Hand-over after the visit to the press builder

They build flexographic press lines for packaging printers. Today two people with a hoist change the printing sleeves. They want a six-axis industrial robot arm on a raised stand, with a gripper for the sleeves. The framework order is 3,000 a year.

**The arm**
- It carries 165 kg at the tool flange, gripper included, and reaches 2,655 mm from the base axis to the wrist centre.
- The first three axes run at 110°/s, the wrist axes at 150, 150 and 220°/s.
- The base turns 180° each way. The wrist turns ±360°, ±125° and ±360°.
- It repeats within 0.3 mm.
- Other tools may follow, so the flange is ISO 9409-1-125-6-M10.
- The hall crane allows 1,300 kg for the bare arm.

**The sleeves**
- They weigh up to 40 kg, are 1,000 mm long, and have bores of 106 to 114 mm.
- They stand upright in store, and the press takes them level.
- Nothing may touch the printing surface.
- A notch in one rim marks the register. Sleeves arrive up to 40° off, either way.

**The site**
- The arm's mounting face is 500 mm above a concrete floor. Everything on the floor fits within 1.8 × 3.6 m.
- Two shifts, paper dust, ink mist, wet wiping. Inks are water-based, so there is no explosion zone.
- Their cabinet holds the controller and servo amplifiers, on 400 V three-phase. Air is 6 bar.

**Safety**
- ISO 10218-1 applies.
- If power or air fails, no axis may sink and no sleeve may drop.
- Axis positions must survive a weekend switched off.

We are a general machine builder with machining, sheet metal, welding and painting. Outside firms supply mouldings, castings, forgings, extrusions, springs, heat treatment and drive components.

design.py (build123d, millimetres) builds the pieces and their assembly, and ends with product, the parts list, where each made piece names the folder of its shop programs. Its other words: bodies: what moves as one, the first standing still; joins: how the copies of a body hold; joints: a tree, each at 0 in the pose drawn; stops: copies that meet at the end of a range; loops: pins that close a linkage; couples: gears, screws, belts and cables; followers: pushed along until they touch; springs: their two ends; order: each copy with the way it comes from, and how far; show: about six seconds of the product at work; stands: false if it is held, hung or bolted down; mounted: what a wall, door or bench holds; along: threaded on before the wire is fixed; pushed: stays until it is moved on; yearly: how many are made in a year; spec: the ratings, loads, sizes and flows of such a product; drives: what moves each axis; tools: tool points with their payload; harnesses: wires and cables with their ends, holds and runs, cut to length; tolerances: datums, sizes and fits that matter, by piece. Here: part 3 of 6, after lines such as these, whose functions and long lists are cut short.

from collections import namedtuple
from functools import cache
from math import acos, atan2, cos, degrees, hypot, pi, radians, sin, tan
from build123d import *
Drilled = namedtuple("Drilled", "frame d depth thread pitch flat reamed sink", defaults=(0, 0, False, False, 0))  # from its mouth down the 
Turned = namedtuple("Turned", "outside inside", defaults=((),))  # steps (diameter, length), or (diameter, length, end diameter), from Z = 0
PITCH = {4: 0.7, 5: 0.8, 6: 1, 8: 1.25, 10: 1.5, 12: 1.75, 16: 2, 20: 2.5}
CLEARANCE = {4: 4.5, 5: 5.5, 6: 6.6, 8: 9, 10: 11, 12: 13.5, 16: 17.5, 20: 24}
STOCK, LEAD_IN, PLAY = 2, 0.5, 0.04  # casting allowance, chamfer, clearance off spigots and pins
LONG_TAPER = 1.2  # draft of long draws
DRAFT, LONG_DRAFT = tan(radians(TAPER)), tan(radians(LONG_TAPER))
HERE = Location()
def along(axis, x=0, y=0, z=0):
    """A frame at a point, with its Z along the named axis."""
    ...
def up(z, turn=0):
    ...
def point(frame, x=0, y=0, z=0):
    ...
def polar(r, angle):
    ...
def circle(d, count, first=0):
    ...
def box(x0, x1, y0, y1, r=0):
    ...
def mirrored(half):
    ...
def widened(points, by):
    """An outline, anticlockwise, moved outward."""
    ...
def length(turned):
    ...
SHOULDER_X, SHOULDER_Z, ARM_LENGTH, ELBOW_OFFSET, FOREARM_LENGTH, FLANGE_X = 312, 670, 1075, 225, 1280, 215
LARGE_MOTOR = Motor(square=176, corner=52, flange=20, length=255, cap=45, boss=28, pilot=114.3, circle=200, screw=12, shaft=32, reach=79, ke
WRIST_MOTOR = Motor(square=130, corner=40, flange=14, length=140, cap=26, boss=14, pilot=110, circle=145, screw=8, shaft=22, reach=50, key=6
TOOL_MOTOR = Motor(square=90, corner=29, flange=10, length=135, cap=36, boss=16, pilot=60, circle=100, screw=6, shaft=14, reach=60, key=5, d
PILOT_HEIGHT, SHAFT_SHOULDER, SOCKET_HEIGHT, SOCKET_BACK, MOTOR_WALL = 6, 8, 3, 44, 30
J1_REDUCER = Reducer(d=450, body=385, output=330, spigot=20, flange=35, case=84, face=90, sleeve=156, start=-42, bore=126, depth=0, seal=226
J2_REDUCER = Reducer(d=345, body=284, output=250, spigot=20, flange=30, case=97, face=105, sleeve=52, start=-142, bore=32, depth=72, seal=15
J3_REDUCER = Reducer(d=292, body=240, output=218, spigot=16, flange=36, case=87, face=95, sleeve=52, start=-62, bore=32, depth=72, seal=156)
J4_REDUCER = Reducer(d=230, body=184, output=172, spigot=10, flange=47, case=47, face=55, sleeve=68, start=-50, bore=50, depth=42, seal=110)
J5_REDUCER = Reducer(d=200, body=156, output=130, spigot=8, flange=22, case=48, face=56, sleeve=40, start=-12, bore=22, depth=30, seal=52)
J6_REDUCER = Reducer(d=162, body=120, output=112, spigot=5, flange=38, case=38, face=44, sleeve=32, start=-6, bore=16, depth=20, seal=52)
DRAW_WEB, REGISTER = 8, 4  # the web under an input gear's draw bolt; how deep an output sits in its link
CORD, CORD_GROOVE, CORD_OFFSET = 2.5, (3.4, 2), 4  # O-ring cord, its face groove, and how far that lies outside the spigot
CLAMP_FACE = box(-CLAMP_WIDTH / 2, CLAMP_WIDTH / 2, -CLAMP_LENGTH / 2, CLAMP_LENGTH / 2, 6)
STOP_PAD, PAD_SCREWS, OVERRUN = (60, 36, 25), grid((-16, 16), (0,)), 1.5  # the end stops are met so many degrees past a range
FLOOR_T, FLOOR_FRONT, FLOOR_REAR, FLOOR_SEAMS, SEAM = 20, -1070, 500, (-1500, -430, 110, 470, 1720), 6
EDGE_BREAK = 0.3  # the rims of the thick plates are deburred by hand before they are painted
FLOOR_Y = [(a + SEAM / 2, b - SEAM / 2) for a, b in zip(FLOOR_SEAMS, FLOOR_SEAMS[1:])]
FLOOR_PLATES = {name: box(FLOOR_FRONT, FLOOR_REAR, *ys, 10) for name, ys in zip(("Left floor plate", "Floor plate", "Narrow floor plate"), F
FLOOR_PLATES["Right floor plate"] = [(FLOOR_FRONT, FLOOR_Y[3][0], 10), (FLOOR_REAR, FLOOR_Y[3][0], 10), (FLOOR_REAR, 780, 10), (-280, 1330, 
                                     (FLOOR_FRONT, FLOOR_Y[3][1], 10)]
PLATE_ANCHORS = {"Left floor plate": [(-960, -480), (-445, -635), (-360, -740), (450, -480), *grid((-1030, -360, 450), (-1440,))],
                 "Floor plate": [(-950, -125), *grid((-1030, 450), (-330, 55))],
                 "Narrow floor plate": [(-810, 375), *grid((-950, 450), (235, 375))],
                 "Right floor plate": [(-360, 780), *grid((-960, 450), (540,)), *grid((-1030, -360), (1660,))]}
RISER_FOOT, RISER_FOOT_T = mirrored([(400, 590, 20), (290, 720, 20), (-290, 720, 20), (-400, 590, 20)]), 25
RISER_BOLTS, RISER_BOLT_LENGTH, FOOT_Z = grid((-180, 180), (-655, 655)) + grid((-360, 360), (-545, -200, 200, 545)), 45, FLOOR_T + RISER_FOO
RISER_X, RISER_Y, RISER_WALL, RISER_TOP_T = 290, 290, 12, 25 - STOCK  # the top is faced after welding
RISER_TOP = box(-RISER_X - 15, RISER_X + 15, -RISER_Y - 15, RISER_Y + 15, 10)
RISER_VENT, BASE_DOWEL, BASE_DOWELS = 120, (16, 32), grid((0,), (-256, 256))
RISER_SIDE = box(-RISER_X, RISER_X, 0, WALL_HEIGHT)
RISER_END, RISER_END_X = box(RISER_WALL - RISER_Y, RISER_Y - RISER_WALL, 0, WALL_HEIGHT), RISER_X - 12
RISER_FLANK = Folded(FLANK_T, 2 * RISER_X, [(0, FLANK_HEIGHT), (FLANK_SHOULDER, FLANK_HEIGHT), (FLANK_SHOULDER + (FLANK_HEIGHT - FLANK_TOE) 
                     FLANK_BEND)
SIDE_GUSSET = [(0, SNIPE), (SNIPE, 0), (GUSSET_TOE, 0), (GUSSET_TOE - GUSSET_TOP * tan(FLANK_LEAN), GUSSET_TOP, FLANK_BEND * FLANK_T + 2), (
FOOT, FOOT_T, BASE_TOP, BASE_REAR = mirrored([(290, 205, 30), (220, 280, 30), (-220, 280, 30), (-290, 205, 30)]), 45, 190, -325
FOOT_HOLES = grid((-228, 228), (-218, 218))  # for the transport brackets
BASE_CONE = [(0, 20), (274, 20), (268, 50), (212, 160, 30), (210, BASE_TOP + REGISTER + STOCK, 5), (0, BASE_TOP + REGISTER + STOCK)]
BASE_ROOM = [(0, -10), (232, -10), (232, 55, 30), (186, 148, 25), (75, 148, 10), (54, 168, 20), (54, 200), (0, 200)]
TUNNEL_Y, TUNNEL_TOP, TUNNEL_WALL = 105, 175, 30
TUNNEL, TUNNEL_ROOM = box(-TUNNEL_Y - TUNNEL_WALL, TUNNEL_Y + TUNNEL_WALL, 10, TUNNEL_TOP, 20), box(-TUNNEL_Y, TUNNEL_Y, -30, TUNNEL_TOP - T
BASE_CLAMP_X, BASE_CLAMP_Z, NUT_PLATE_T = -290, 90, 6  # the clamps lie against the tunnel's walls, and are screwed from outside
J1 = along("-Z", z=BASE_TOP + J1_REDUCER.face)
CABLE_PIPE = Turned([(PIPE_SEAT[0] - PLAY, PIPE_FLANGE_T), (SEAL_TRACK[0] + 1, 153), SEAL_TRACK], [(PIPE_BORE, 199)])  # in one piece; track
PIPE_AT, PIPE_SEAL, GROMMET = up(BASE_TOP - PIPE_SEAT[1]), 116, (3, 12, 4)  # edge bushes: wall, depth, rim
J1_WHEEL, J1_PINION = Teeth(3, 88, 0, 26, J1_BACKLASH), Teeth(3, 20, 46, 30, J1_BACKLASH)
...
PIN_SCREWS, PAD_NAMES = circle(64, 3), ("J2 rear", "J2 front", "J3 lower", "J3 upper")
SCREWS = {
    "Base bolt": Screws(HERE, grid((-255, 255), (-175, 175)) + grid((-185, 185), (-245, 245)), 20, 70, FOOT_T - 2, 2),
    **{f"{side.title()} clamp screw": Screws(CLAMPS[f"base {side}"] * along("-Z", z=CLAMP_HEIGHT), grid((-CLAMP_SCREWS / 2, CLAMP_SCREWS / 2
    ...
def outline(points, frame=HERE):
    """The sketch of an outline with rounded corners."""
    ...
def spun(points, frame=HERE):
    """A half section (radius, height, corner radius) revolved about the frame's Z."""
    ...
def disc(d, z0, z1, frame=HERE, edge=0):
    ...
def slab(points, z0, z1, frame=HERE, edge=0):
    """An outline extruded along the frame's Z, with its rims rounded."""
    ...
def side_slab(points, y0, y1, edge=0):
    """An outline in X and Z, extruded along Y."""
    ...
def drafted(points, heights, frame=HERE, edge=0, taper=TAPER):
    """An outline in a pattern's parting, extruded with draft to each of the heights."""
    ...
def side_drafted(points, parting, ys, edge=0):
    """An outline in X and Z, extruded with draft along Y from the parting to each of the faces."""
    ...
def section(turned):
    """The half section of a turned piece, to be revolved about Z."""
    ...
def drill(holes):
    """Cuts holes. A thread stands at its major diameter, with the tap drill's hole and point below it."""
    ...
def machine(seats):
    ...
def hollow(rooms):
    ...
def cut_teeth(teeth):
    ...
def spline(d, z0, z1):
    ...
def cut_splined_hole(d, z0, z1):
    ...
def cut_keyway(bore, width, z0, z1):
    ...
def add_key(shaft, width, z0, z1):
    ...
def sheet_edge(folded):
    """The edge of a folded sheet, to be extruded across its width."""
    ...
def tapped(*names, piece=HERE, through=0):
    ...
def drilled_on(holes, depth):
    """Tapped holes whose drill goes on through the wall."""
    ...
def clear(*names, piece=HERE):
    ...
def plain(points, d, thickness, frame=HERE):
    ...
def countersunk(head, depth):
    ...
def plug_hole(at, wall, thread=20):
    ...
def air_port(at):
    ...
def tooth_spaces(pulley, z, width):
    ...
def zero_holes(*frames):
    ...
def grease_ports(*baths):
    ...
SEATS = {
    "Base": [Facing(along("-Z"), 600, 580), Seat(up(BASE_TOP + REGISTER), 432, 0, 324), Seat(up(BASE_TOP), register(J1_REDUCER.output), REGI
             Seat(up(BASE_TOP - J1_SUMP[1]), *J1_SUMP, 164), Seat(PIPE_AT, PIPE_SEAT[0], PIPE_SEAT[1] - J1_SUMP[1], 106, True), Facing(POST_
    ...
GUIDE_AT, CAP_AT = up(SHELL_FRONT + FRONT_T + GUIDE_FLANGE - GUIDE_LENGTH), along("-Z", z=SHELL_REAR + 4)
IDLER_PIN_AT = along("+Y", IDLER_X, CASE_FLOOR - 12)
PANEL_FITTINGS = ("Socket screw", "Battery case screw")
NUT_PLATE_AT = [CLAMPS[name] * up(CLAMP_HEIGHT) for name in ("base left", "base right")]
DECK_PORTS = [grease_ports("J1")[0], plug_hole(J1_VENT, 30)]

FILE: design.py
LUG_HOLES = [Drilled(at * Pos(J2_STOP_R, side * 72, 20), 8, 72) for side, at in J2_STOPS.items()]  # the turret is clamped by them to be milled
PULLEY_SPACES = tooth_spaces("Head", 0, PULLEY_FACE + PULLEY_FLANGE[1] + 1)
HOLES = {
    **{name: plain(anchors, CLEARANCE[20], FLOOR_T) + [Drilled(Pos(x, y, FLOOR_T), 20, FLOOR_T + 10, FLOOR_T + 5, PITCH[20]) for x, y in RISER_BOLTS if y0 < y < y1]
       for (name, anchors), (y0, y1) in zip(PLATE_ANCHORS.items(), FLOOR_Y)},
    "Riser foot": plain(RISER_BOLTS, CLEARANCE[20], RISER_FOOT_T),
    "Riser top": tapped("Base bolt", piece=up(-RISER_TOP_T), through=RISER_TOP_T) + plain([(0, 0)], RISER_VENT, RISER_TOP_T)
    + [Drilled(Pos(x, y, RISER_TOP_T), BASE_DOWEL[0], 17, reamed=True) for x, y in BASE_DOWELS],
    "Base": SCREWS["Base bolt"].clear(spot=44) + clear("J1 carrier bolt") + tapped("Box screw", "Earth screw")
    + [hole._replace(depth=TUNNEL_WALL + 4) for hole in clear("Left clamp screw", "Right clamp screw")]
    + [Drilled(along("-Z", x, y), BASE_DOWEL[0], 20, reamed=True) for x, y in BASE_DOWELS] + zero_holes(along("+Y", 0, 211, 182))
    + [Drilled(POST_SEAT * Pos(x, y), BASE_DOWEL[0], 17, reamed=True) for x, y in POST_DOWELS]
    + [plug_hole(*OUTLETS["J1"]), Drilled(Pos(*point(J1_DRAIN, z=-OUTLETS["J1"][1])[:2], BASE_TOP), 10, 16)]
    + [Drilled(Pos(x, y, FOOT_T), 12, 28, 24, PITCH[12]) for x, y in FOOT_HOLES]
    + tapped("Stop post bolt", through=TUNNEL_WALL) + drilled_on(tapped("Pipe screw"), 36),
    "Connector box": clear("Box screw", "Earth screw", piece=BOX_AT) + SCREWS["Panel screw"].nut_holes(BOX_AT, CONNECTOR_BOX),
    "Connector panel": clear("Panel screw", piece=PANEL) + [hole for name in PANEL_FITTINGS for hole in SCREWS[name].nut_holes(PANEL, CONNECTOR_PANEL)]
    + plain([(0, BATTERY_Y)], 30, 2, up(-2)) + [Drilled(AIR_INLET, 12.5, 3), Drilled(EARTH_STUD * Rot(180, 0, 0), 6, 3)],
    "Cable pipe": clear("Pipe screw", piece=PIPE_AT),
    "J1 centre gear": clear("J1 gear screw", piece=J1_GEAR_AT),
    "Turret": tapped("J1 case bolt", "J1 motor bolt", "J2 case bolt", "Left trunnion screw", "Right trunnion screw", "J2 rear pad screw", "J2 front pad screw")
    + tapped("Deck clamp screw")[:4] + drilled_on(tapped("Deck clamp screw")[4:], DECK_T + 2) + drilled_on(tapped("J2 motor bolt", "Cable guard screw"), 42)
    + DECK_PORTS + grease_ports("J2") + LUG_HOLES + zero_holes(along("+Y", 0, 241, 300), along("+X", SHOULDER_X + DRUM_D / 2 - 1, 20, SHOULDER_Z))
    + [Drilled(LIFTING_HOLE, 20, 40, 32, PITCH[20]), Drilled(WALL_BOSS, 12, 24, 20, PITCH[12])]
    + [Drilled(PAWL_PIN_AT * up(PAWL_PIN[1] - 2), PAWL_PIN[0], PAWL_PIN[1] - 2.3, reamed=True),
       Drilled(PAWL_PIN_AT, PAWL_PIN[2], PAWL_PIN[3] + 7, PAWL_PIN[3] + 3, PITCH[PAWL_PIN[2]])],
    "Stop post": clear("Stop post bolt", piece=POST_SEAT) + [Drilled(along("-Z", x, y), BASE_DOWEL[0], POST_FOOT_T + 3, reamed=True) for x, y in POST_DOWELS],
    "Stop pawl": plain([(0, 0)], PAWL_PIN[0] + 0.5, STOP_T),
    "Clamp nut plate": tapped("Left clamp screw", piece=NUT_PLATE_AT[0], through=NUT_PLATE_T),
    "Cable guard": clear("Cable guard screw", piece=CABLE_GUARD_AT),
    "Lower arm": clear("J2 output bolt", "J3 output bolt") + tapped("Rod pin screw", "Arm clamp screw", "Arm cover screw")
    + [Drilled(along("+Y", x, ARM_BOSS_Y, z), 10, 19, 15, PITCH[10]) for x, z in ARM_BOSS_HOLES]
    + zero_holes(along("+X", HUB_R - 3, 105), along("-X", 1 - HEAD_R, 160, ARM_LENGTH)) + [plug_hole(at, 24, 23) for at in HUB_PLUGS],
    "Arm cover": clear("Arm cover screw", piece=COVER_AT),
    "Balancer shell": drilled_on(tapped("Front plate bolt"), 64) + tapped("Rear cap screw") + [Drilled(along("-X", -170, 0, 280), 12, 24, 20, PITCH[12])]
    + [Drilled(along("-Z", x, y, SHELL_REAR), 12, 23, 19, PITCH[12]) for x, y in JACK_HOLES],
    "Balancer front plate": clear("Front plate bolt", piece=up(SHELL_FRONT)) + drilled_on(tapped("Guide screw", piece=up(SHELL_FRONT)), 30),
    "Rod guide": clear("Guide screw", piece=GUIDE_AT) + [Drilled(GUIDE_NIPPLE, 6, 27, 8, PITCH[6])],
    "Rear cap": clear("Rear cap screw", piece=CAP_AT),
    "Balancer rod": tapped("Spring plate bolt", piece=up(ROD_END)) + [Drilled(up(ROD_LENGTH), STUD[0], 46, 40, STUD[1], True)],
    "Rod eye": [Drilled(along("-X", -EYE_NECK), STUD[0], 46, 40, STUD[1], True)],
    "Trunnion pin": plain(PIN_SCREWS, 9, PIN_HEAD[1], up(TRUNNION_PIN.outside[0][1])),
    "Rod pin": plain(PIN_SCREWS, 9, PIN_HEAD[1], up(ROD_PIN.outside[0][1])),
    "Elbow casing": drilled_on(tapped("J3 case bolt"), 66) + drilled_on(tapped("J3 motor bolt"), 32)
    + tapped("J3 lower pad screw", "J3 upper pad screw") + zero_holes(along("-X", -DISC_D / 2, 80, -ELBOW_OFFSET))
    + tapped("J4 motor bolt", "J5 motor bolt", "J6 motor bolt", "Forearm bolt", "Hood screw", "Casing clamp screw", "Gearbox clamp screw", "Plug guard screw")
    + grease_ports("J3", "gearbox") + [Drilled(Pos(x, y, TOP_PAD_Z), 10, 19, 15, 1.5) for x, y in TOP_PAD_HOLES]
    + [Drilled(Pos(x, y, TOP_BOSS_Z), 8, 14, 11, 1.25) for x, y in TOP_BOSSES] + [Drilled(OUTLETS["gearbox"][0] * up(2), 24, 2, flat=True)],
    "Cable hood": clear("Hood screw", piece=CABLE_HOOD_AT) + SCREWS["Hood clamp screw"].nut_holes(CABLE_HOOD_AT, CABLE_HOOD),
    "Plug guard": clear("Plug guard screw", piece=PLUG_GUARD_AT),
    **{f"{j} centre gear": [Drilled(along("+X", collar / 2, 0, SET_SCREW_Z[j]), 5, (collar - HUB_BORE[j]) / 2 + 5, (collar - HUB_BORE[j]) / 2 + 3, PITCH[5])]
       for j, collar in ((j, CENTRE_GEAR[j].outside[-2][0]) for j in CENTRE_GEAR)},

    "Forearm": clear("Forearm bolt") + tapped("J4 case bolt", "Duct screw", "Socket plate screw")
    + [Drilled(along("+Y", x, SIDE_PAD_Y), 8, 15, 12, 1.25) for x in SIDE_PADS]
    + grease_ports("nose") + zero_holes(along("+Z", NOSE_X - 12, 0, 115)),
    "Cable duct": [Drilled(DUCT_AT.inverse() * Pos(x, 0, DUCT_Z + DUCT[1]), DUCT_HOLE, DUCT[2] + 1) for x in DUCT_PADS]
    + [countersunk(at, 7) for at in SCREWS["Duct screw"].places(DUCT_AT.inverse())] + tapped("Duct front screw", "Duct rear screw", piece=DUCT_AT),
    "Duct end plate": clear("Duct front screw", piece=DUCT_ENDS[1]) + plain([(0, 0)], MOUTH[0], DUCT_END_T),
    "Socket plate": clear("Socket plate screw", piece=SOCKET_PLATE_AT) + tapped("Tool socket screw", piece=SOCKET_PLATE_AT, through=SOCKET_PLATE_T),
    "Wrist body": clear("J4 output bolt") + tapped("J5 case bolt") + zero_holes(along("+Z", WRIST_REAR + 8, 0, 99), along("+Z", 0, -56, J5_FLANGE_D / 2)),
    "Tilting housing": tapped("Cheek bolt", "Retainer screw", "Gear cover screw", "J6 case bolt") + [Drilled(along("+Y", IDLER_X, CASE_FLOOR), 16, 16, reamed=True)]
    + zero_holes(along("+Z", TILT_FRONT - 10, 0, 82)) + [Drilled(SCREWS["Cheek bolt"].frame * Pos(x, y), CHEEK_DOWEL[0], CHEEK_DOWEL[1] / 2 + 0.5, reamed=True) for x, y in CHEEK_DOWELS],
    "Wrist cheek": clear("J5 output bolt", "Cheek bolt") + [Drilled(SCREWS["Cheek bolt"].frame * Pos(x, y) * Rot(180, 0, 0), CHEEK_DOWEL[0], CHEEK_DOWEL[1] / 2 + 0.5, reamed=True) for x, y in CHEEK_DOWELS]
    + [plug_hole(*OUTLETS["wrist"], 24)] + zero_holes(along("+Z", 0, -104, J5_FLANGE_D / 2)),
    "Bearing retainer": plain([p[::-1] for p in SCREWS["Retainer screw"].points], 5.5, RETAINER_T) + plain([(0, 0), (LAY_X, 0)], 44, RETAINER_T)
    + plain([(IDLER_X, 0)], 28, RETAINER_T),
    "Idler pin": tapped("Idler screw", piece=IDLER_PIN_AT),
    "Gear cover": plain([p[::-1] for p in SCREWS["Gear cover screw"].points], 5.5, GEAR_COVER_T)
    + [hole._replace(frame=GEAR_COVER_AT.inverse() * hole.frame, depth=13, thread=10) for hole in (grease_ports("wrist")[0], plug_hole(COVER_VENT, GEAR_COVER_T))],
    "Tool flange": clear("Flange bolt", piece=FLANGE_AT) + tapped("Gripper bolt", piece=FLANGE_AT, through=21)
    + [Drilled(Pos(FLANGE_CIRCLE / 2, 0, length(TOOL_FLANGE)), FLANGE_DOWEL[0], FLANGE_DOWEL[1] / 2 + 0.5, reamed=True), Drilled(FLANGE_OUTLET, 6, 56, 9, PITCH[6]),
       Drilled(FLANGE_AT.inverse() * OUTPUT_DOWEL_AT * Rot(180, 0, 0), OUTPUT_DOWEL[0], OUTPUT_DOWEL[1] / 2 + 0.5, reamed=True)] + zero_holes(along("+X", 80, 0, 10)),
    "Gripper adapter": plain(SCREWS["Gripper bolt"].points, 11, PLATE_Z, up(6)) + [Drilled(Pos(FLANGE_CIRCLE / 2, 0, 6 + PLATE_Z), FLANGE_DOWEL[0], PLATE_Z + 3, reamed=True)],
    "Gripper plate": [hole._replace(depth=min(hole.depth, 22)) for hole in clear("Gripper bolt", "Mast bolt", piece=up(PLATE_Z))]
    + plain(SCREWS["Tool motor bolt"].points, TOOL_MOTOR.screw + 2 * MOTOR_SHIFT, PLATE_T, Pos(TOOL_MOTOR_X, 0))
    + tapped("Head bolt", "Valve box screw", piece=up(PLATE_Z)) + [Drilled(along("-Z", FLANGE_CIRCLE / 2), FLANGE_DOWEL[0], FLANGE_DOWEL[1] / 2 + 0.5, reamed=True)],
    "Head ring": [hole._replace(depth=min(hole.depth, 37)) for hole in clear("Head bolt", piece=up(RING_Z))] + tapped("Head bearing screw", "Sensor bracket screw", piece=up(RING_Z)),
    "Head pulley": tapped("Barrel bolt", piece=up(PULLEY_Z)),
    "Head barrel": [hole._replace(depth=18) for hole in clear("Barrel bolt", piece=BARREL_AT)] + tapped("Cone bolt", piece=BARREL_AT),
    "Mandrel cone": clear("Cone bolt", piece=up(CONE_Z)) + [countersunk(up(-CONE_Z) * at, 10) for at in MANDREL_SCREWS[:3]] + tapped("Hose clip screw", piece=up(CONE_Z))
    + [hole for at in AIR_PORTS for hole in air_port(up(-CONE_Z) * at)],
    "Push rod": tapped("Piston screw", "Spider screw", piece=up(PUSH_ROD_Z)),
    "Mandrel collar": [Drilled(COLLAR_AT.inverse() * at * up(-4.5), 6, 17, 14, PITCH[6]) for at in MANDREL_SCREWS[3:]] + tapped("Tip screw", piece=COLLAR_AT),
    "Mandrel tip": clear("Tip screw", piece=up(TIP_Z)),
    "Spider": [Drilled(up(-SPIDER_Z) * at * Pos(LUG_PIN_R, LUG_PIN_Y, LUG_T / 2 + 26), LUG_PIN[0], 54, reamed=True) for at in LUG_AT],
    "Valve box": clear("Valve box screw", "Valve screw") + SCREWS["Valve cover screw"].nut_holes(HERE, VALVE_BOX)
    + [Drilled(at, thread + 0.4, VALVE_BOX.thickness + 1) for at, thread, _ in GLANDS.values()],
    "Valve cover": clear("Valve cover screw", piece=VALVE_COVER_AT),
    "Sensor bracket": clear("Sensor bracket screw", piece=SENSOR_BRACKET_AT) + tapped("Sensor screw", piece=SENSOR_BRACKET_AT, through=SENSOR_BRACKET.thickness),
    "Mandrel": [Drilled(up(-MANDREL_Z) * at * up(-7.5), 6, 10, 8, PITCH[6]) for at in MANDREL_SCREWS[:3]] + [countersunk(up(-MANDREL_Z) * at, 7) for at in MANDREL_SCREWS[3:]],
    "Cable mast": tapped("Mast bolt", "Mast clip screw", piece=MAST_AT),
}


# ---------------------------------------------------------------- castings: the outer body, the cored rooms, the finished piece
@cache
def base_body():
    with BuildPart() as body:
        add(drafted(FOOT, [FOOT_T + STOCK], up(-STOCK), 6))
        add(spun(BASE_CONE))
        add(slab(TUNNEL, BASE_REAR, -120, along("+X")))
    return body.part


def base_rooms():
    with BuildPart() as room:
        add(spun(BASE_ROOM))
        add(slab(TUNNEL_ROOM, BASE_REAR - 10, -100, along("+X")))
    return [room.part]


def make_base():
    with BuildPart() as base:
        add(base_body())
        hollow(base_rooms())
        machine(SEATS["Base"])
        drill(HOLES["Base"])
    return base.part


def wall_boss():
    return spun([(0, -16), (21, -16), (18, 0, 2), (0, 0)], WALL_BOSS)


@cache
def turret_body():
    drum, right = along("+Y", SHOULDER_X, 0, SHOULDER_Z), CORE_JOINTS[0]
    rims = [DRUM_D / 2 - LONG_DRAFT * abs(y - right) for y in DRUM_Y]
    with BuildPart() as body:
        add(drafted(DECK, [DECK_T / 2, -DECK_T / 2], up(DECK_Z - DECK_T / 2), 8))
        add(spun(TURRET_RING))
        add(side_drafted(PEDESTAL, right, (DRUM_Y[0] + 12, DRUM_Y[1] - 8), 12))
        add(spun([(0, DRUM_Y[0] - STOCK), (130, DRUM_Y[0] - STOCK), (136, DRUM_Y[0] + 4), (rims[0], DRUM_Y[0] + 6, 24), (DRUM_D / 2, right),
                  (rims[1], DRUM_Y[1] + STOCK, 5), (0, DRUM_Y[1] + STOCK)], drum))
        add([slab([(x, side * (y + J2_STRIKER_HALF + STOP_PAD[2]), *r) for x, y, *r in J2_LUG], -50, 20, at, 2) for side, at in J2_STOPS.items()])
        add(drafted(PAWL_BOSS, [PAWL_BOSS_Z - GEAR_ROOM_Z], up(GEAR_ROOM_Z), 4))
        add(drafted(PAWL_RIB, [PAWL_Z - 15 - GEAR_ROOM_Z], up(GEAR_ROOM_Z)))
        add(side_slab(RIGHT_WALL, *RIGHT_WALL_Y, 8))
        add(side_slab(LIFTING_PAD, RIGHT_WALL_Y[0] - 22, RIGHT_WALL_Y[1] - 3, 5))
        add([side_slab(LEFT_WALL, *LEFT_WALL_Y, 8), wall_boss()])
        add([disc(EAR_D, -EAR_T, STOCK, ear, 6) for ear in EARS])
        add([spun([(0, -EAR_BORE - EAR_STOCK), (EAR_PAD / 2 - 1, -EAR_BORE - EAR_STOCK), (EAR_PAD / 2 + 2, 2 - EAR_T), (0, 2 - EAR_T)], ear) for ear in EARS])
        add(drafted(box(-89, 89, -89, 89, 17), [J1_MOTOR_Z + STOCK - DECK_Z + 10], Pos(*J1_MOTOR_XY, DECK_Z - 10)))
    return body.part


def turret_rooms():
    drum, floor = along("+Y", SHOULDER_X, 0, SHOULDER_Z), DRUM_Y[0] + MOTOR_WALL
    return [spun([(0, 270), (186, 270), (184, GEAR_ROOM_Z, 8), (64, GEAR_ROOM_Z), (63, DECK_Z + 2), (0, DECK_Z + 2)]),
            spun([(0, 294), (41, 294), (39, J1_MOTOR_Z + 5), (0, J1_MOTOR_Z + 5)], Pos(*J1_MOTOR_XY)),
            spun([(0, floor), (152, floor, 15), (152, DRUM_Y[1] - 39, 10), (130, DRUM_Y[1] - 38), (130, DRUM_Y[1] + 5), (0, DRUM_Y[1] + 5)], drum),
            side_slab(WALL_ARCH, RIGHT_WALL_Y[0] - 2, RIGHT_WALL_Y[1] + 2),
            side_drafted(WALL_POCKET, RIGHT_WALL_Y[0] - 25, [RIGHT_WALL_Y[0] + 18], 6),
            side_drafted(PEDESTAL_POCKET, DRUM_Y[0], [DRUM_Y[1] - 38], 6),
            side_drafted(LEFT_POCKET, LEFT_WALL_Y[1] + 5, [LEFT_WALL_Y[1] - 10], 6) - wall_boss(),
            slab(PAWL_NOTCH, -PAWL_GAP, STOP_T + PAWL_GAP, PAWL_AT), disc(2 * PAWL_R + 12, -PAWL_GAP, STOP_T + PAWL_GAP, PAWL_AT)]


def make_turret():
    with BuildPart() as turret:
        add(turret_body())
        hollow(turret_rooms())
        machine(SEATS["Turret"])
        drill(HOLES["Turret"])
    return turret.part


def arm_section(z, back, front, inner, outer, wall=0):
    """The lower arm across its length: a rounded box that leans in to both sides of the parting."""
    back, front, inner, outer, r = back + wall, front - wall, inner + wall, outer - wall, ARM_EDGE - wall
    low, high = DRAFT * (ARM_PARTING - inner), DRAFT * (outer - ARM_PARTING)
    return outline([(back, ARM_PARTING), (back + low, inner, r), (front - low, inner, r), (front, ARM_PARTING), (front - high, outer, r), (back + high, outer, r)], up(z))


def arm_barrel(r, faces, z):
    low, high = (r - DRAFT * abs(y - ARM_PARTING) for y in faces)
    return spun([(0, faces[0]), (low, faces[0], 5), (r, ARM_PARTING), (high, faces[1], 14), (0, faces[1])], along("+Y", z=z) * up(0, 180 * (z == 0)))


def channel(grow=0):
    """The recess in the lower arm's outer face in which the harness lies."""
    frame = Plane((CHANNEL_X, -grow, 0), (0, 0, 1), (-1, 0, 0)).location
    return slab(CHANNEL, -CHANNEL_WIDTH / 2 - grow, CHANNEL_WIDTH / 2 + grow, frame, 10)


J2_STRIKER_AT = along("+Y", y=J2_STRIKER_Y) * up(0, J2_STRIKER_ANGLE) * Pos(J2_STOP_R, 0)
J2_STRIKER_FACE = box(-40, 60, -J2_STRIKER_HALF, J2_STRIKER_HALF, 8)
J2_STRIKER_WEB = box(-7, 7, -60, 90), box(-32, 32, -30, 30, 15)  # a web behind the striker, and a post through which its riser feeds it
J3_STRIKER_FACE = [(*polar(r, angle), 4) for r, angle in ((130, J3_STRIKER[0]), (J3_STOP_R + 32, J3_STRIKER[0]), (J3_STOP_R + 32, J3_STRIKER[1]), (130, J3_STRIKER[1]))]


def striker(points, frame):
    """A block that grows with draft from its end face into the arm, up to the parting."""
    with BuildPart() as block:
        extrude(outline(points), ARM_PARTING - 10 - frame.position.Y, taper=-LONG_TAPER)
    return frame * block.part


@cache
def lower_arm_body():
    with BuildPart() as body:
        loft([arm_section(*row) for row in ARM_ROWS])
        add(arm_barrel(HUB_R, HUB_Y, 0))
        add(arm_barrel(HEAD_R, HEAD_Y, ARM_LENGTH))
        add(side_drafted(HEAD_RIB, ARM_PARTING, HEAD_RIB_Y, 12))
        add(drafted(ARM_BOSS, [ARM_PARTING - ARM_BOSS_Y, 8], Plane.XZ.offset(-ARM_PARTING).location, 3))
        add([striker(J2_STRIKER_FACE, J2_STRIKER_AT), striker(J3_STRIKER_FACE, along("+Y", 0, J3_STRIKER_Y, ARM_LENGTH))])
        add(side_slab(LUG, *LUG_Y[0], 4))
        add(side_slab(LUG, LUG_Y[1][0], LUG_Y[1][1] + STOCK, 4))
        add([spun([(0, -25), (16, -25), (12, 0), (0, 0)], COVER_AT * Pos(x, y)) for x, y in COVER_SCREWS])
    return body.part


@cache
def lower_arm_rooms():
    with BuildPart() as room:
        loft([arm_section(*row, ARM_WALL) for row in ARM_ROWS])
        add([disc(2 * HUB_R - 4, 0, 300, along("+Y")), disc(2 * HEAD_R - 4, 0, 300, along("+Y", z=ARM_LENGTH))], mode=Mode.SUBTRACT)
        add(channel(ARM_WALL + 5), mode=Mode.SUBTRACT)
        add([slab(web, 0, 260, J2_STRIKER_AT) for web in J2_STRIKER_WEB], mode=Mode.SUBTRACT)
    hub, head = DRUM_Y[1] + J2_REDUCER.face - REGISTER, DISC_Y[1] + J3_REDUCER.face - REGISTER
    return [room.part, channel(), *[disc(CORE_WINDOW_D, -26, 14, along("+Y", CHANNEL_X, CHANNEL_FLOOR, z)) for z in CORE_WINDOWS],
            spun([(0, 40), (180, 40), (178, HUB_Y[0] + 1), (148, HUB_Y[0] + 1), (146, hub, 3), (HUB_RELIEF / 2 + 1, hub), (68, HUB_FLOOR - 20, 10), (0, HUB_FLOOR - 20)], along("+Y")),
            spun([(0, 95), (157, 95), (155, HEAD_Y[0] + 1), (126, HEAD_Y[0] + 1), (124, head, 3), (HUB_RELIEF / 2 + 1, head), (72, HEAD_FLOOR - 20, 6), (0, HEAD_FLOOR - 20)], along("+Y", z=ARM_LENGTH)),
            *[spun([(0, floor - 1), (HUB_RELIEF / 2 - 1, floor - 1), (HUB_RELIEF / 2 + 1, floor + STOCK), (d / 2, floor + STOCK, 2), (d / 2 + 12, floor + 60), (0, floor + 60)], along("+Y", z=z))
              for d, floor, z in ((HUB_RECESS, HUB_FLOOR, 0), (HEAD_RECESS, HEAD_FLOOR, ARM_LENGTH))]]


def make_lower_arm():
    with BuildPart() as arm:
        add(lower_arm_body())
        hollow(lower_arm_rooms())
        machine(SEATS["Lower arm"])
        drill(HOLES["Lower arm"])
    return arm.part


@cache
def balancer_shell_body():
    with BuildPart() as body:
        add(spun(SHELL))
        add([spun([(0, 120), (56, 120), (45, TRUNNION_Y + STOCK), (0, TRUNNION_Y + STOCK)], along(axis)) for axis in ("+Y", "-Y")])
        add(slab(box(-24, 24, -28, 28, 10), 130, 170, along("-X", z=280), 4))  # pad for the lifting eye
    return body.part


def balancer_shell_rooms():
    return [spun(SHELL_ROOM)]


def make_balancer_shell():
    with BuildPart() as shell:
        add(balancer_shell_body())
        hollow(balancer_shell_rooms())
        machine(SEATS["Balancer shell"])
        drill(HOLES["Balancer shell"])
    return shell.part


def make_balancer_front_plate():
    with BuildPart() as plate:
        revolve(outline(FRONT_PLATE, Plane.XZ.location), Axis.Z)
        machine(SEATS["Balancer front plate"])
        drill(HOLES["Balancer front plate"])
    return plate.part


def rod_eye_body():
    with BuildPart() as body:
        add(drafted(ROD_EYE, [3 - EYE_WIDTH / 2, EYE_WIDTH / 2 - 3], edge=2))
        add(spun(mirrored([(0, EYE_WIDTH / 2 + STOCK), (36, EYE_WIDTH / 2 + STOCK), (39, EYE_WIDTH / 2 - 4)])))
    return body.part


def make_rod_eye():
    with BuildPart() as eye:
        add(rod_eye_body())
        machine(SEATS["Rod eye"])
        drill(HOLES["Rod eye"])
    return eye.part


def casing_draw(x0, x1):
    """The room between two faces across the elbow casing, which close in from its parting."""
    return drafted(box(x0, x1, -260, 160), [200, -90], Plane.XZ.offset(-CASING_PARTING).location, taper=LONG_TAPER)


def gearbox_section(x, shoulder):
    half, r = GEARBOX_HALF, GEARBOX_ROWS[1][1]
    return outline([(half, half, shoulder), (-half, half, shoulder), (-half, half * (LONG_DRAFT - 1), r), (CASING_PARTING, -half - LONG_DRAFT * CASING_PARTING), (half, -half, r)],
                   along("+X", x))


@cache
def elbow_casing_body():
    with BuildPart() as body:
        add(spun([(0, DISC_Y[0] - STOCK), (124, DISC_Y[0] - STOCK), (130, DISC_Y[0] + 8), (DISC_D / 2, DISC_Y[0] + 18, 10), (DISC_D / 2 - 1.5, DISC_Y[1] - 2, 6),
                  (150, DISC_Y[1] - 2), (148, DISC_Y[1] + STOCK), (0, DISC_Y[1] + STOCK)], along("+Y", z=-ELBOW_OFFSET)))
        add([spun([(0, -52), (15, -52, 8), (14, -12, 5), (0, -12)], J3 * Pos(*polar(DISC_D / 2 - 6, a))) for a in range(200, 341, 28)])  # stiffening knuckles round the rim
        add(side_drafted(CASING_NECK, CASING_PARTING, (DISC_Y[0] + 5, DISC_Y[1] - 5), 12))
        loft([gearbox_section(*row) for row in GEARBOX_ROWS])
        add(slab(MOTOR_PLATE, MOTOR_FACE - STOCK, GEAR_FLOOR + 15, along("+X"), 3) & casing_draw(MOTOR_FACE - 10, GEAR_FLOOR + 8))
        add(slab(CASING_WEB, CASING_FRONT - 30, CASING_FRONT + STOCK, along("+X")) & casing_draw(CASING_FRONT - 28, CASING_FRONT + 10))
        add(side_drafted(SIDE_BOSS, CASING_PARTING, [CASING_HALF], 5))
        add(drafted(widened(J3_LUG, LONG_DRAFT * (J3_PAD_Y - J3_LUG_Y)), [J3_LUG_Y - CASING_HALF], Plane.XZ.offset(-J3_LUG_Y).location, taper=LONG_TAPER))
        add(drafted(box(-43, 43, -19, 19, 8), [25], CLAMPS["gearbox"] * up(-25)))
        add(drafted(widened(TOP_PAD, 2), [TOP_PAD_Z - 85], up(85), 6))
        add([spun([(0, 85), (24, 85), (16, TOP_BOSS_Z, 5), (0, TOP_BOSS_Z)], Pos(x, y)) for x, y in TOP_BOSSES])
        split(bisect_by=Plane(along("-X", CASING_FRONT + STOCK)))
    return body.part


def elbow_casing_rooms():
    floor = DISC_Y[0] + MOTOR_WALL
    return [spun([(0, floor), (112, floor, 3), (113, DISC_Y[1] + 5), (0, DISC_Y[1] + 5)], along("+Y", z=-ELBOW_OFFSET)),
            spun([(0, GEAR_FLOOR), (77.5, GEAR_FLOOR, 3), (76, CASING_FRONT + 10), (0, CASING_FRONT + 10)], along("+X")),
            *[spun([(0, -5), (d / 2 + 1, -5), (d / 2, x - MOTOR_FACE, 2), (0, x - MOTOR_FACE)], WRIST_MOTORS[j]) for j, (d, x) in PINION_ROOM.items()],
            side_drafted(NECK_POCKET, DISC_Y[1], [CASING_PARTING + 1], 9), side_drafted(SIDE_POCKET, CASING_HALF + 1, [CASING_HALF - 16], 10),
            disc(64, GEAR_FLOOR, 226, along("+X", 0, *polar(CENTRE_DISTANCE, -45)), 2), side_drafted(NECK_RELIEF, DISC_Y[0], [CASING_PARTING - 1], 5)]


def make_elbow_casing():
    with BuildPart() as casing:
        add(elbow_casing_body())
        hollow(elbow_casing_rooms())
        machine(SEATS["Elbow casing"])
        drill(HOLES["Elbow casing"])
    return casing.part


@cache
def forearm_body():
    with BuildPart() as body:
        add(spun(FOREARM, along("+X") * up(0, 180)))
        add([spun([(0, 50), (24, 50), (17, DUCT_Z, 2), (0, DUCT_Z)], Pos(x, 0)) for x in DUCT_PADS])
        add([spun([(0, 50), (18, 50), (12, SIDE_PAD_Y, 2), (0, SIDE_PAD_Y)], at)
             for at in [along("+Y", x) for x in SIDE_PADS] + [along("-Y", SOCKET_PLATE_X + x) for x, _ in SOCKET_PADS]])
    return body.part


def forearm_rooms():
    return [spun(FOREARM_ROOM, along("+X"))]


def make_forearm():
    with BuildPart() as forearm:
        add(forearm_body())
        hollow(forearm_rooms())
        machine(SEATS["Forearm"])
        drill(HOLES["Forearm"])
    return forearm.part


def neck_section(x, w, h, r):
    top = w - DRAFT * h
    return outline(mirrored([(w, 0), (top, h, r), (-top, h, r), (-w, 0)]), along("+X", x))

@cache
def wrist_body_body():
    with BuildPart() as body:
        loft([neck_section(*row) for row in NECK_ROWS])
        add(drafted(NECK_RIB, [NECK_RIB_HALF, -NECK_RIB_HALF], edge=3))
        add(spun(WRIST_FLANGE, along("+X")))
        add(slab(widened(WRIST_PLATE, 2), -10, 0, WRIST_PLATE_AT))
        add(spun([(0, J5_FLANGE_Y[0] - STOCK), (J5_FLANGE_D / 2, J5_FLANGE_Y[0] - STOCK), (J5_FLANGE_D / 2, J5_FLANGE_Y[1], 4), (KNUCKLE_D / 2, J5_FLANGE_Y[1] + 3, 5),
                  (KNUCKLE_D / 2, KNUCKLE_Y + STOCK, 5), (0, KNUCKLE_Y + STOCK)], along("+Y")))
    return body.part


def wrist_body_rooms():
    return [spun([(0, -75), (BEVEL_ROOM / 2, -75), (BEVEL_ROOM / 2, BEVEL_ROOF, 3), (41, BEVEL_ROOF), (41, 70), (0, 70)], along("+Y")),
            spun([(0, -245), (54, -245), (54, -200), (48, -194), (48, -135, 2), (THROAT / 2, -135), (THROAT / 2, -20), (0, -20)], along("+X"))]


def make_wrist_body():
    with BuildPart() as wrist:
        add(wrist_body_body())
        hollow(wrist_body_rooms())
        machine(SEATS["Wrist body"])
        drill(HOLES["Wrist body"])
    return wrist.part


def housing_draw(x0, y0, y1):
    """The room inside the tilting housing's raw faces, which close in from its parting at Z = 0."""
    return drafted(box(x0, TILT_FRONT + 10, y0, y1), [90, -90], taper=LONG_TAPER)


@cache
def tilting_housing_body():
    with BuildPart() as body:
        add(side_slab([(x + STOCK * (x == TILT_FRONT), z, r) for x, z, r in GEAR_CASE], CASE_Y[0] - 1, CASE_Y[1] + STOCK)
            & housing_draw(CASE_REAR + 0.1, CASE_Y[0], CASE_Y[1] + 10))
        add(side_slab(BRIDGE, BRIDGE_Y - 1, 85) & housing_draw(0, BRIDGE_Y, 84))
        add(side_slab(BRIDGE_LEG, CHEEK_Y[1] - STOCK, BRIDGE_Y + 5) & housing_draw(LEG_X + 0.1, CHEEK_Y[1] - 10, BRIDGE_Y + 4))
        add(disc(72, JOURNAL_Y - STOCK, CASE_Y[0] + 2, along("+Y")))
    return body.part


def tilting_housing_rooms():
    return [side_drafted(widened(GEAR_CASE_ROOM, -STOCK), CASE_Y[1] + 6, [CASE_FLOOR + STOCK], 2),
            *[disc(MITRE_WAY - 2 * STOCK, y, CASE_FLOOR + 5, along("+Y", x)) for x, y in ((0, BEVEL_ROOF - STOCK), (LAY_X, 0))],
            disc(54, -28, 44, along("+Y", LAY_X), 5), disc(52, LAY_X, TILT_FRONT + 5, along("+X"))]


def make_tilting_housing():
    with BuildPart() as housing:
        add(tilting_housing_body())
        hollow(tilting_housing_rooms())
        machine(SEATS["Tilting housing"])
        drill(HOLES["Tilting housing"])
    return housing.part


@cache
def wrist_cheek_body():
    with BuildPart() as body:
        add(spun([(0, CHEEK_Y[0]), (94, CHEEK_Y[0], 8), (96, CHEEK_Y[0] + 18), (J5_FLANGE_D / 2 - 1, CHEEK_Y[0] + 20, 3), (J5_FLANGE_D / 2, CHEEK_Y[1] + STOCK),
                  (0, CHEEK_Y[1] + STOCK)], along("+Y")))
        add(drafted(CHEEK, [CHEEK_Y[1] + STOCK - CHEEK_Y[0]], Plane.XZ.offset(-CHEEK_Y[1] - STOCK).location))
    return body.part


def wrist_cheek_rooms():
    return [spun([(0, 10), (J5_REDUCER.body / 2 + 6, 10), (J5_REDUCER.body / 2 + 4, J5_REDUCER.face - REGISTER, 3), (0, J5_REDUCER.face - REGISTER)], J5)]


def make_wrist_cheek():
    with BuildPart() as cheek:
        add(wrist_cheek_body())
        hollow(wrist_cheek_rooms())
        machine(SEATS["Wrist cheek"])
        drill(HOLES["Wrist cheek"])
    return cheek.part


# ---------------------------------------------------------------- plates and folded sheet
def flat_piece(points, thickness, holes=(), edge=0):
    with BuildPart() as plate:
        extrude(outline(points), thickness)
        if edge:
            chamfer(plate.edges().filter_by(Plane.XY), edge)
        if holes:
            drill(holes)
    return plate.part


def folded_piece(folded, holes, windows=()):
    with BuildPart() as sheet:
        extrude(sheet_edge(folded), folded.width)
        for points, z in windows:
            extrude(outline(points, up(z)), folded.thickness, both=True, mode=Mode.SUBTRACT)
        drill(holes)
    return sheet.part


def ring_piece(d, bore, thickness):
    with BuildPart() as ring:
        with BuildSketch():
            Circle(d / 2)
            if bore:
                Circle(bore / 2, mode=Mode.SUBTRACT)
        extrude(amount=thickness)
    return ring.part


def socket_window(y):
    return box(-SOCKET_BODY[0] / 2 - 0.5, SOCKET_BODY[0] / 2 + 0.5, y - SOCKET_BODY[1] / 2 - 0.5, y + SOCKET_BODY[1] / 2 + 0.5, 2)


WINDOWS = {"Connector box": [(BOX_WINDOW, BASE_REAR - 1.5)], "Connector panel": [(socket_window(y), -1) for y in PANEL_SOCKETS]}


def make_socket_plate():
    with BuildPart() as plate:
        extrude(outline(SOCKET_PLATE), SOCKET_PLATE_T)
        extrude(outline(socket_window(TOOL_SOCKET_Y)), SOCKET_PLATE_T, mode=Mode.SUBTRACT)
        drill(HOLES["Socket plate"])
    return plate.part


def make_wrist_plate():
    return flat_piece(WRIST_PLATE, WRIST_PLATE_T)


def make_side_gusset():
    return flat_piece(SIDE_GUSSET, RISER_WALL)


def floor_piece(name):
    return flat_piece(FLOOR_PLATES[name], FLOOR_T, HOLES[name], EDGE_BREAK)


def make_left_floor_plate():
    return floor_piece("Left floor plate")


def make_floor_plate():
    return floor_piece("Floor plate")


def make_narrow_floor_plate():
    return floor_piece("Narrow floor plate")


def make_right_floor_plate():
    return floor_piece("Right floor plate")


def make_riser_foot():
    return flat_piece(RISER_FOOT, RISER_FOOT_T, HOLES["Riser foot"], EDGE_BREAK)


def make_riser_side():
    return flat_piece(RISER_SIDE, RISER_WALL)


def make_riser_end():
    return flat_piece(RISER_END, RISER_WALL)


def make_riser_flank():
    with BuildPart() as flank:
        extrude(sheet_edge(RISER_FLANK), RISER_FLANK.width)
    return flank.part


def make_riser_top():
    return flat_piece(RISER_TOP, RISER_TOP_T, HOLES["Riser top"], EDGE_BREAK)


def stop_post_body():
    with BuildPart() as body:
        extrude(outline(POST_FOOT, up(-STOCK)), POST_HEIGHT + STOCK, taper=FORGING_DRAFT)
        extrude(outline(STOP_POST, along("+X")), 50, both=True, mode=Mode.INTERSECT)
    return body.part


def make_stop_post():
    with BuildPart() as post:
        add(stop_post_body())
        machine(SEATS["Stop post"])
        drill(HOLES["Stop post"])
    return post.part


def make_stop_pawl():
    return flat_piece(PAWL, STOP_T, HOLES["Stop pawl"])


def make_clamp_nut_plate():
    return flat_piece(CLAMP_FACE, NUT_PLATE_T, HOLES["Clamp nut plate"])


def make_arm_cover():
    return flat_piece(ARM_COVER, COVER_T, HOLES["Arm cover"])


def make_gear_cover():
    return flat_piece(GEAR_CASE, GEAR_COVER_T, HOLES["Gear cover"])


def make_bearing_retainer():
    return flat_piece(RETAINER, RETAINER_T, HOLES["Bearing retainer"])


def make_grip_lug():
    with BuildPart() as lug:
        extrude(outline(GRIP_LUG), LUG_T)
        with BuildSketch(CAM_SLOT_AT):
            SlotCenterToCenter(*CAM_SLOT)
        extrude(amount=LUG_T, mode=Mode.SUBTRACT)
    return lug.part


def make_end_washer():
    return ring_piece(*END_WASHER)


def make_j1_end_washer():
    return ring_piece(*J1_WASHER)


def make_connector_box():
    return folded_piece(CONNECTOR_BOX, HOLES["Connector box"], WINDOWS["Connector box"])


def make_connector_panel():
    return folded_piece(CONNECTOR_PANEL, HOLES["Connector panel"], WINDOWS["Connector panel"])


def make_cable_guard():
    return folded_piece(CABLE_GUARD, HOLES["Cable guard"])


def make_cable_hood():
    return folded_piece(CABLE_HOOD, HOLES["Cable hood"])


def make_plug_guard():
    return folded_piece(PLUG_GUARD, HOLES["Plug guard"])


def make_valve_box():
    return folded_piece(VALVE_BOX, HOLES["Valve box"])


def make_valve_cover():
    return folded_piece(VALVE_COVER, HOLES["Valve cover"])


def make_sensor_bracket():
    return folded_piece(SENSOR_BRACKET, HOLES["Sensor bracket"])


def make_gripper_plate():
    with BuildPart() as plate:
        extrude(outline(GRIPPER_PLATE), PLATE_T)
        machine(SEATS["Gripper plate"])
        drill(HOLES["Gripper plate"])
    return plate.part


# ---------------------------------------------------------------- turned pieces and gears
def turned_piece(turned, holes=(), grooves=()):
    with BuildPart() as piece:
        revolve(section(turned), Axis.Z)
        for d, z, width in grooves:
            revolve(outline(box(d / 2, d, z, z + width), Plane.XZ.location), Axis.Z, mode=Mode.SUBTRACT)
        if holes:
            drill(holes)
    return piece.part


def gear_piece(blank, teeth, key=0, holes=(), splined=0):
    with BuildPart() as gear:
        revolve(section(blank), Axis.Z)
        cut_teeth(teeth)
        if key:
            cut_keyway(blank.inside[-1][0], key, 0, length(blank))
        if splined:
            cut_splined_hole(splined, 0, length(blank))
        if holes:
            drill(holes)
    return gear.part


def centre_gear(joint):
    return gear_piece(CENTRE_GEAR[joint], CENTRE_TEETH[joint], holes=HOLES[f"{joint} centre gear"], splined=DRIVE_SHAFT[joint][0])


def make_cable_pipe():
    with BuildPart() as pipe:
        revolve(section(CABLE_PIPE), Axis.Z)
        machine(SEATS["Cable pipe"])
        drill(HOLES["Cable pipe"])
    return pipe.part


def make_j1_centre_gear():
    return gear_piece(J1_GEAR, J1_WHEEL, holes=HOLES["J1 centre gear"])


def make_j1_pinion():
    return gear_piece(J1_PINION_BLANK, J1_PINION, LARGE_MOTOR.key)


def make_j4_centre_gear():
    return centre_gear("J4")


def make_j5_centre_gear():
    return centre_gear("J5")


def make_j6_centre_gear():
    return centre_gear("J6")


def make_j4_pinion():
    return gear_piece(PINION["J4"], PINION_TEETH["J4"], WRIST_MOTOR.key)


def make_j5_pinion():
    return gear_piece(PINION["J5"], PINION_TEETH["J5"], WRIST_MOTOR.key)


def make_j6_pinion():
    return gear_piece(PINION["J6"], PINION_TEETH["J6"], WRIST_MOTOR.key)


def make_cheek_gear():
    return gear_piece(CHEEK_GEAR, CHEEK_TEETH, KEY[1])


def make_idler_gear():
    with BuildPart() as gear:
        revolve(section(IDLER), Axis.Z)
        cut_teeth(IDLER_TEETH)
        add(disc(CIRCLIP_GROOVE[0], CIRCLIP_Z, CIRCLIP_Z + CIRCLIP_GROOVE[1]), mode=Mode.SUBTRACT)
    return gear.part


def make_j5_coupling():
    return gear_piece(COUPLING, spline(COUPLING.outside[0][0], 0, length(COUPLING)), splined=DRIVE_SHAFT["J5"][0])


def make_idler_pin():
    return turned_piece(IDLER_PIN, HOLES["Idler pin"])


def make_neck_spacer():
    return turned_piece(NECK_SPACER)


def make_tool_flange():
    return turned_piece(TOOL_FLANGE, HOLES["Tool flange"])


def make_rod_guide():
    return turned_piece(ROD_GUIDE, HOLES["Rod guide"])


def make_spring_plate():
    with BuildPart() as plate:
        revolve(section(SPRING_PLATE), Axis.Z)
        machine(SEATS["Spring plate"])
    return plate.part


def make_rear_cap():
    return turned_piece(REAR_CAP, HOLES["Rear cap"])


def make_trunnion_pin():
    return turned_piece(TRUNNION_PIN, HOLES["Trunnion pin"])


def make_rod_pin():
    return turned_piece(ROD_PIN, HOLES["Rod pin"])


def make_gripper_adapter():
    return turned_piece(ADAPTER, HOLES["Gripper adapter"])


def make_head_post():
    return turned_piece(HEAD_POST)


def make_head_pulley():
    with BuildPart() as pulley:
        revolve(section(HEAD_PULLEY), Axis.Z)
        revolve(outline(box(PULLEY_D["Head"] / 2, PULLEY_FLANGE[0], 0, PULLEY_FACE), Plane.XZ.location), Axis.Z, mode=Mode.SUBTRACT)
        drill(HOLES["Head pulley"] + PULLEY_SPACES)
    return pulley.part


def make_head_ring():
    return turned_piece(HEAD_RING, HOLES["Head ring"])


def make_head_barrel():
    return turned_piece(HEAD_BARREL, HOLES["Head barrel"], BARREL_GROOVES)


def make_cylinder_cap():
    return turned_piece(CYLINDER_CAP, grooves=AIR_GROOVES["Cylinder cap"])


def make_piston():
    return turned_piece(PISTON, grooves=AIR_GROOVES["Piston"])


def make_cylinder_floor():
    return turned_piece(CYLINDER_FLOOR)


def make_mandrel_collar():
    with BuildPart() as collar:
        revolve(section(COLLAR), Axis.Z)
        for angle in LUG_ANGLES:
            extrude(outline(COLLAR_SLOT, up(length(COLLAR), angle)), -LUG_LENGTH - LUG_PLAY, mode=Mode.SUBTRACT)
        drill(HOLES["Mandrel collar"])
    return collar.part


def make_centring_ring():
    return turned_piece(CENTRING_RING)


def make_mandrel_tip():
    return turned_piece(TIP, HOLES["Mandrel tip"])


def make_spider():
    with BuildPart() as spider:
        revolve(section(SPIDER), Axis.Z)
        for angle in LUG_ANGLES:
            extrude(outline(SPIDER_NOTCH, up(0, angle)), length(SPIDER), mode=Mode.SUBTRACT)
        drill(HOLES["Spider"])
    return spider.part


def make_mandrel_cone():
    return turned_piece(MANDREL_CONE, HOLES["Mandrel cone"])


# ---------------------------------------------------------------- lengths of bar and tube, springs
def shaft_end(joint, seal_bore):
    """Half the section of one end of a drive shaft, from its bore round to its skin."""
    d, wall, _, _ = DRIVE_SHAFT[joint]
    r, bore, neck, shoulder = d / 2, d / 2 - wall if wall else 0, d / 2 - SPLINE_RELIEF[1], SPLINE_LENGTH + SPLINE_RELIEF[0]
    inside = [(bore, seal_bore[1]), (seal_bore[0] / 2, seal_bore[1]), (seal_bore[0] / 2, 0)] if seal_bore else [(bore, 0)]
    return inside + [(r - SPLINE_LEAD, 0), (r, SPLINE_LEAD), (r, SPLINE_LENGTH), (neck, SPLINE_LENGTH), (neck, shoulder), (r - TRACK_GRIND, shoulder)]


def shaft_blank(joint):
    _, _, x0, x1 = DRIVE_SHAFT[joint]
    rear, front = (shaft_end(joint, bore) for bore in SEAL_BORES[joint])
    return rear + [(r, x1 - x0 - z) for r, z in reversed(front)]


def shaft_splines(joint):
    d, _, x0, x1 = DRIVE_SHAFT[joint]
    return [spline(d, z, z + SPLINE_LENGTH) for z in (0, x1 - x0 - SPLINE_LENGTH)]


def drive_shaft(joint):
    with BuildPart() as shaft:
        revolve(outline(shaft_blank(joint), Plane.XZ.location), Axis.Z)
        rear, front = shaft_splines(joint)
        cut_teeth(rear)
        cut_teeth(front)
    return shaft.part


def make_j4_drive_shaft():
    return drive_shaft("J4")


def make_j5_drive_shaft():
    return drive_shaft("J5")


def make_j6_drive_shaft():
    return drive_shaft("J6")


def make_balancer_rod():
    with BuildPart() as rod:
        add(ring_piece(ROD_D, 0, ROD_LENGTH))
        drill(HOLES["Balancer rod"])
    return rod.part


def make_mandrel():
    with BuildPart() as tube:
        add(ring_piece(MANDREL[0], MANDREL[0] - 2 * MANDREL[1], MANDREL[2]))
        drill(HOLES["Mandrel"])
    return tube.part


def make_push_rod():
    with BuildPart() as rod:
        add(ring_piece(PUSH_ROD_D, 0, SPIDER_Z - PUSH_ROD_Z))
        drill(HOLES["Push rod"])
    return rod.part


def make_cable_mast():
    with BuildPart() as mast:
        add(ring_piece(MAST[0], 0, MAST[1]))
        drill(HOLES["Cable mast"])
    return mast.part


def duct_outline():
    return outline(box(-DUCT[0] / 2, DUCT[0] / 2, -DUCT[1] / 2, DUCT[1] / 2))


def duct_room():
    """The inside of the extrusion: its corners are left full for the end screws."""
    x, top, floor, c = DUCT[0] / 2 - DUCT[2], DUCT[1] / 2 - DUCT[2], DUCT_FLOOR - DUCT[1] / 2, DUCT_CORNER
    side = [(x - c, floor), (x, floor + c), (x, top - c), (x - c, top)]
    return outline(side + [(-u, v) for u, v in reversed(side)])


def make_cable_duct():
    with BuildPart() as duct:
        extrude(duct_outline(), DUCT_LENGTH)
        extrude(duct_room(), DUCT_LENGTH, mode=Mode.SUBTRACT)
        drill(HOLES["Cable duct"])
    return duct.part


def make_duct_end_plate():
    with BuildPart() as plate:
        extrude(duct_outline(), DUCT_END_T)
        drill(HOLES["Duct end plate"])
    return plate.part


def spring_piece(name):
    """The room that a coil fills as fitted"""
    return ring_piece(SPRINGS[name].d, SPRINGS[name].d - 2 * SPRINGS[name].wire, SPRING_LENGTH)


def make_outer_spring():
    return spring_piece("Outer spring")


def make_second_spring():
    return spring_piece("Second spring")


def make_third_spring():
    return spring_piece("Third spring")


# ---------------------------------------------------------------- bought: servo motors (flange face on Z = 0, shaft up, sockets toward +X)
def cord_groove(spigot):
    r = spigot / 2 + CORD_OFFSET
    return spun(box(r - CORD_GROOVE[0] / 2, r + CORD_GROOVE[0] / 2, -CORD_GROOVE[1], CORD_GROOVE[1]))


def make_o_ring(spigot):
    with BuildPart() as ring:
        Torus(spigot / 2 + CORD_OFFSET, CORD / 2)
    return ring.part


def make_cover_o_ring():
    path = outline(COVER_SEAL).outer_wire()
    with BuildPart() as ring:
        with BuildSketch(Plane(path @ 0, z_dir=path % 0)):
            Circle(CORD / 2)
        sweep(path=path)
    return ring.part


def octagon(across, corner, r=3):
    a, b = across / 2, across / 2 - corner
    return mirrored([(a, b, r), (b, a, r), (-b, a, r), (-a, b, r)])


def power_socket(motor):
    return along("+X", motor.square / 2 + SOCKET_HEIGHT, 0, SOCKET_BACK - motor.length)


def encoder_socket(motor):
    return along("+X", motor.square / 2 + SOCKET_HEIGHT, 0, -motor.length - motor.cap / 2)


def make_motor_stator(motor):
    half = motor.square / 2
    with BuildPart() as stator:
        extrude(outline(box(-half, half, -half, half, 12)), -motor.flange)
        extrude(outline(octagon(motor.square - 1, motor.corner)), -motor.length)
        revolve(section(Turned([(motor.pilot - PLAY, PILOT_HEIGHT)])), Axis.Z)
        add(disc(30, -SOCKET_HEIGHT - 2, 0, power_socket(motor)))
        add(cord_groove(motor.pilot), mode=Mode.SUBTRACT)
        add(disc(motor.shaft + 8.06, -motor.length, PILOT_HEIGHT), mode=Mode.SUBTRACT)
        add(disc(0.58 * motor.square + 1.5, -0.72 * motor.length - 0.1, 0.1 - motor.flange), mode=Mode.SUBTRACT)
        add(disc(0.75 * motor.square, -motor.length, -0.8 * motor.length), mode=Mode.SUBTRACT)
        drill(plain(circle(motor.circle, 4, 45), CLEARANCE[motor.screw], motor.flange, up(-motor.flange)))
    return stator.part


def draw_thread(z, size):
    return [Drilled(up(z), size, 3 * size + 4, 3 * size, PITCH[size])]


def make_motor_rotor(motor):
    with BuildPart() as rotor:
        add(disc(motor.shaft + 8, -motor.length - 10, SHAFT_SHOULDER))
        add(disc(0.58 * motor.square, -0.72 * motor.length, -motor.flange))
        revolve(section(Turned([(motor.shaft - PLAY / 2, motor.reach)])), Axis.Z)
        add_key(motor.shaft, motor.key, motor.reach * 0.4, motor.reach - 4)
        drill(draw_thread(motor.reach, motor.draw))
    return rotor.part


def make_motor_brake(motor):
    with BuildPart() as brake:
        revolve(outline(box(motor.shaft / 2 + 4.1, 0.375 * motor.square, -motor.length, -0.8 * motor.length), Plane.XZ.location), Axis.Z)
    return brake.part


def make_motor_encoder(motor):
    with BuildPart() as cap:
        extrude(outline(octagon(motor.square - 8, motor.corner - 2, 12), up(-motor.length)), -motor.cap)
        fillet(cap.edges().group_by(Axis.Z)[0], 2)
        add(slab(octagon(motor.square / 2, motor.square / 7, 8), -motor.length - motor.cap - motor.boss, -motor.length - 12, edge=5))
        add(disc(20, -SOCKET_HEIGHT - 6, 0, encoder_socket(motor)))
        add(disc(motor.shaft + 10, -motor.length - 11, -motor.length), mode=Mode.SUBTRACT)
    return cap.part

# ---------------------------------------------------------------- bought: cycloidal reducers (the case's joint face on Z = 0, output up)
REDUCERS = {"J1": J1_REDUCER, "J2": J2_REDUCER, "J3": J3_REDUCER, "J4": J4_REDUCER, "J5": J5_REDUCER, "J6": J6_REDUCER}
CASE_HOLES = {j: clear(f"{j} case bolt", piece=at) for j, at in zip(REDUCERS, (J1, J2, J3, J4, J5, J6))}
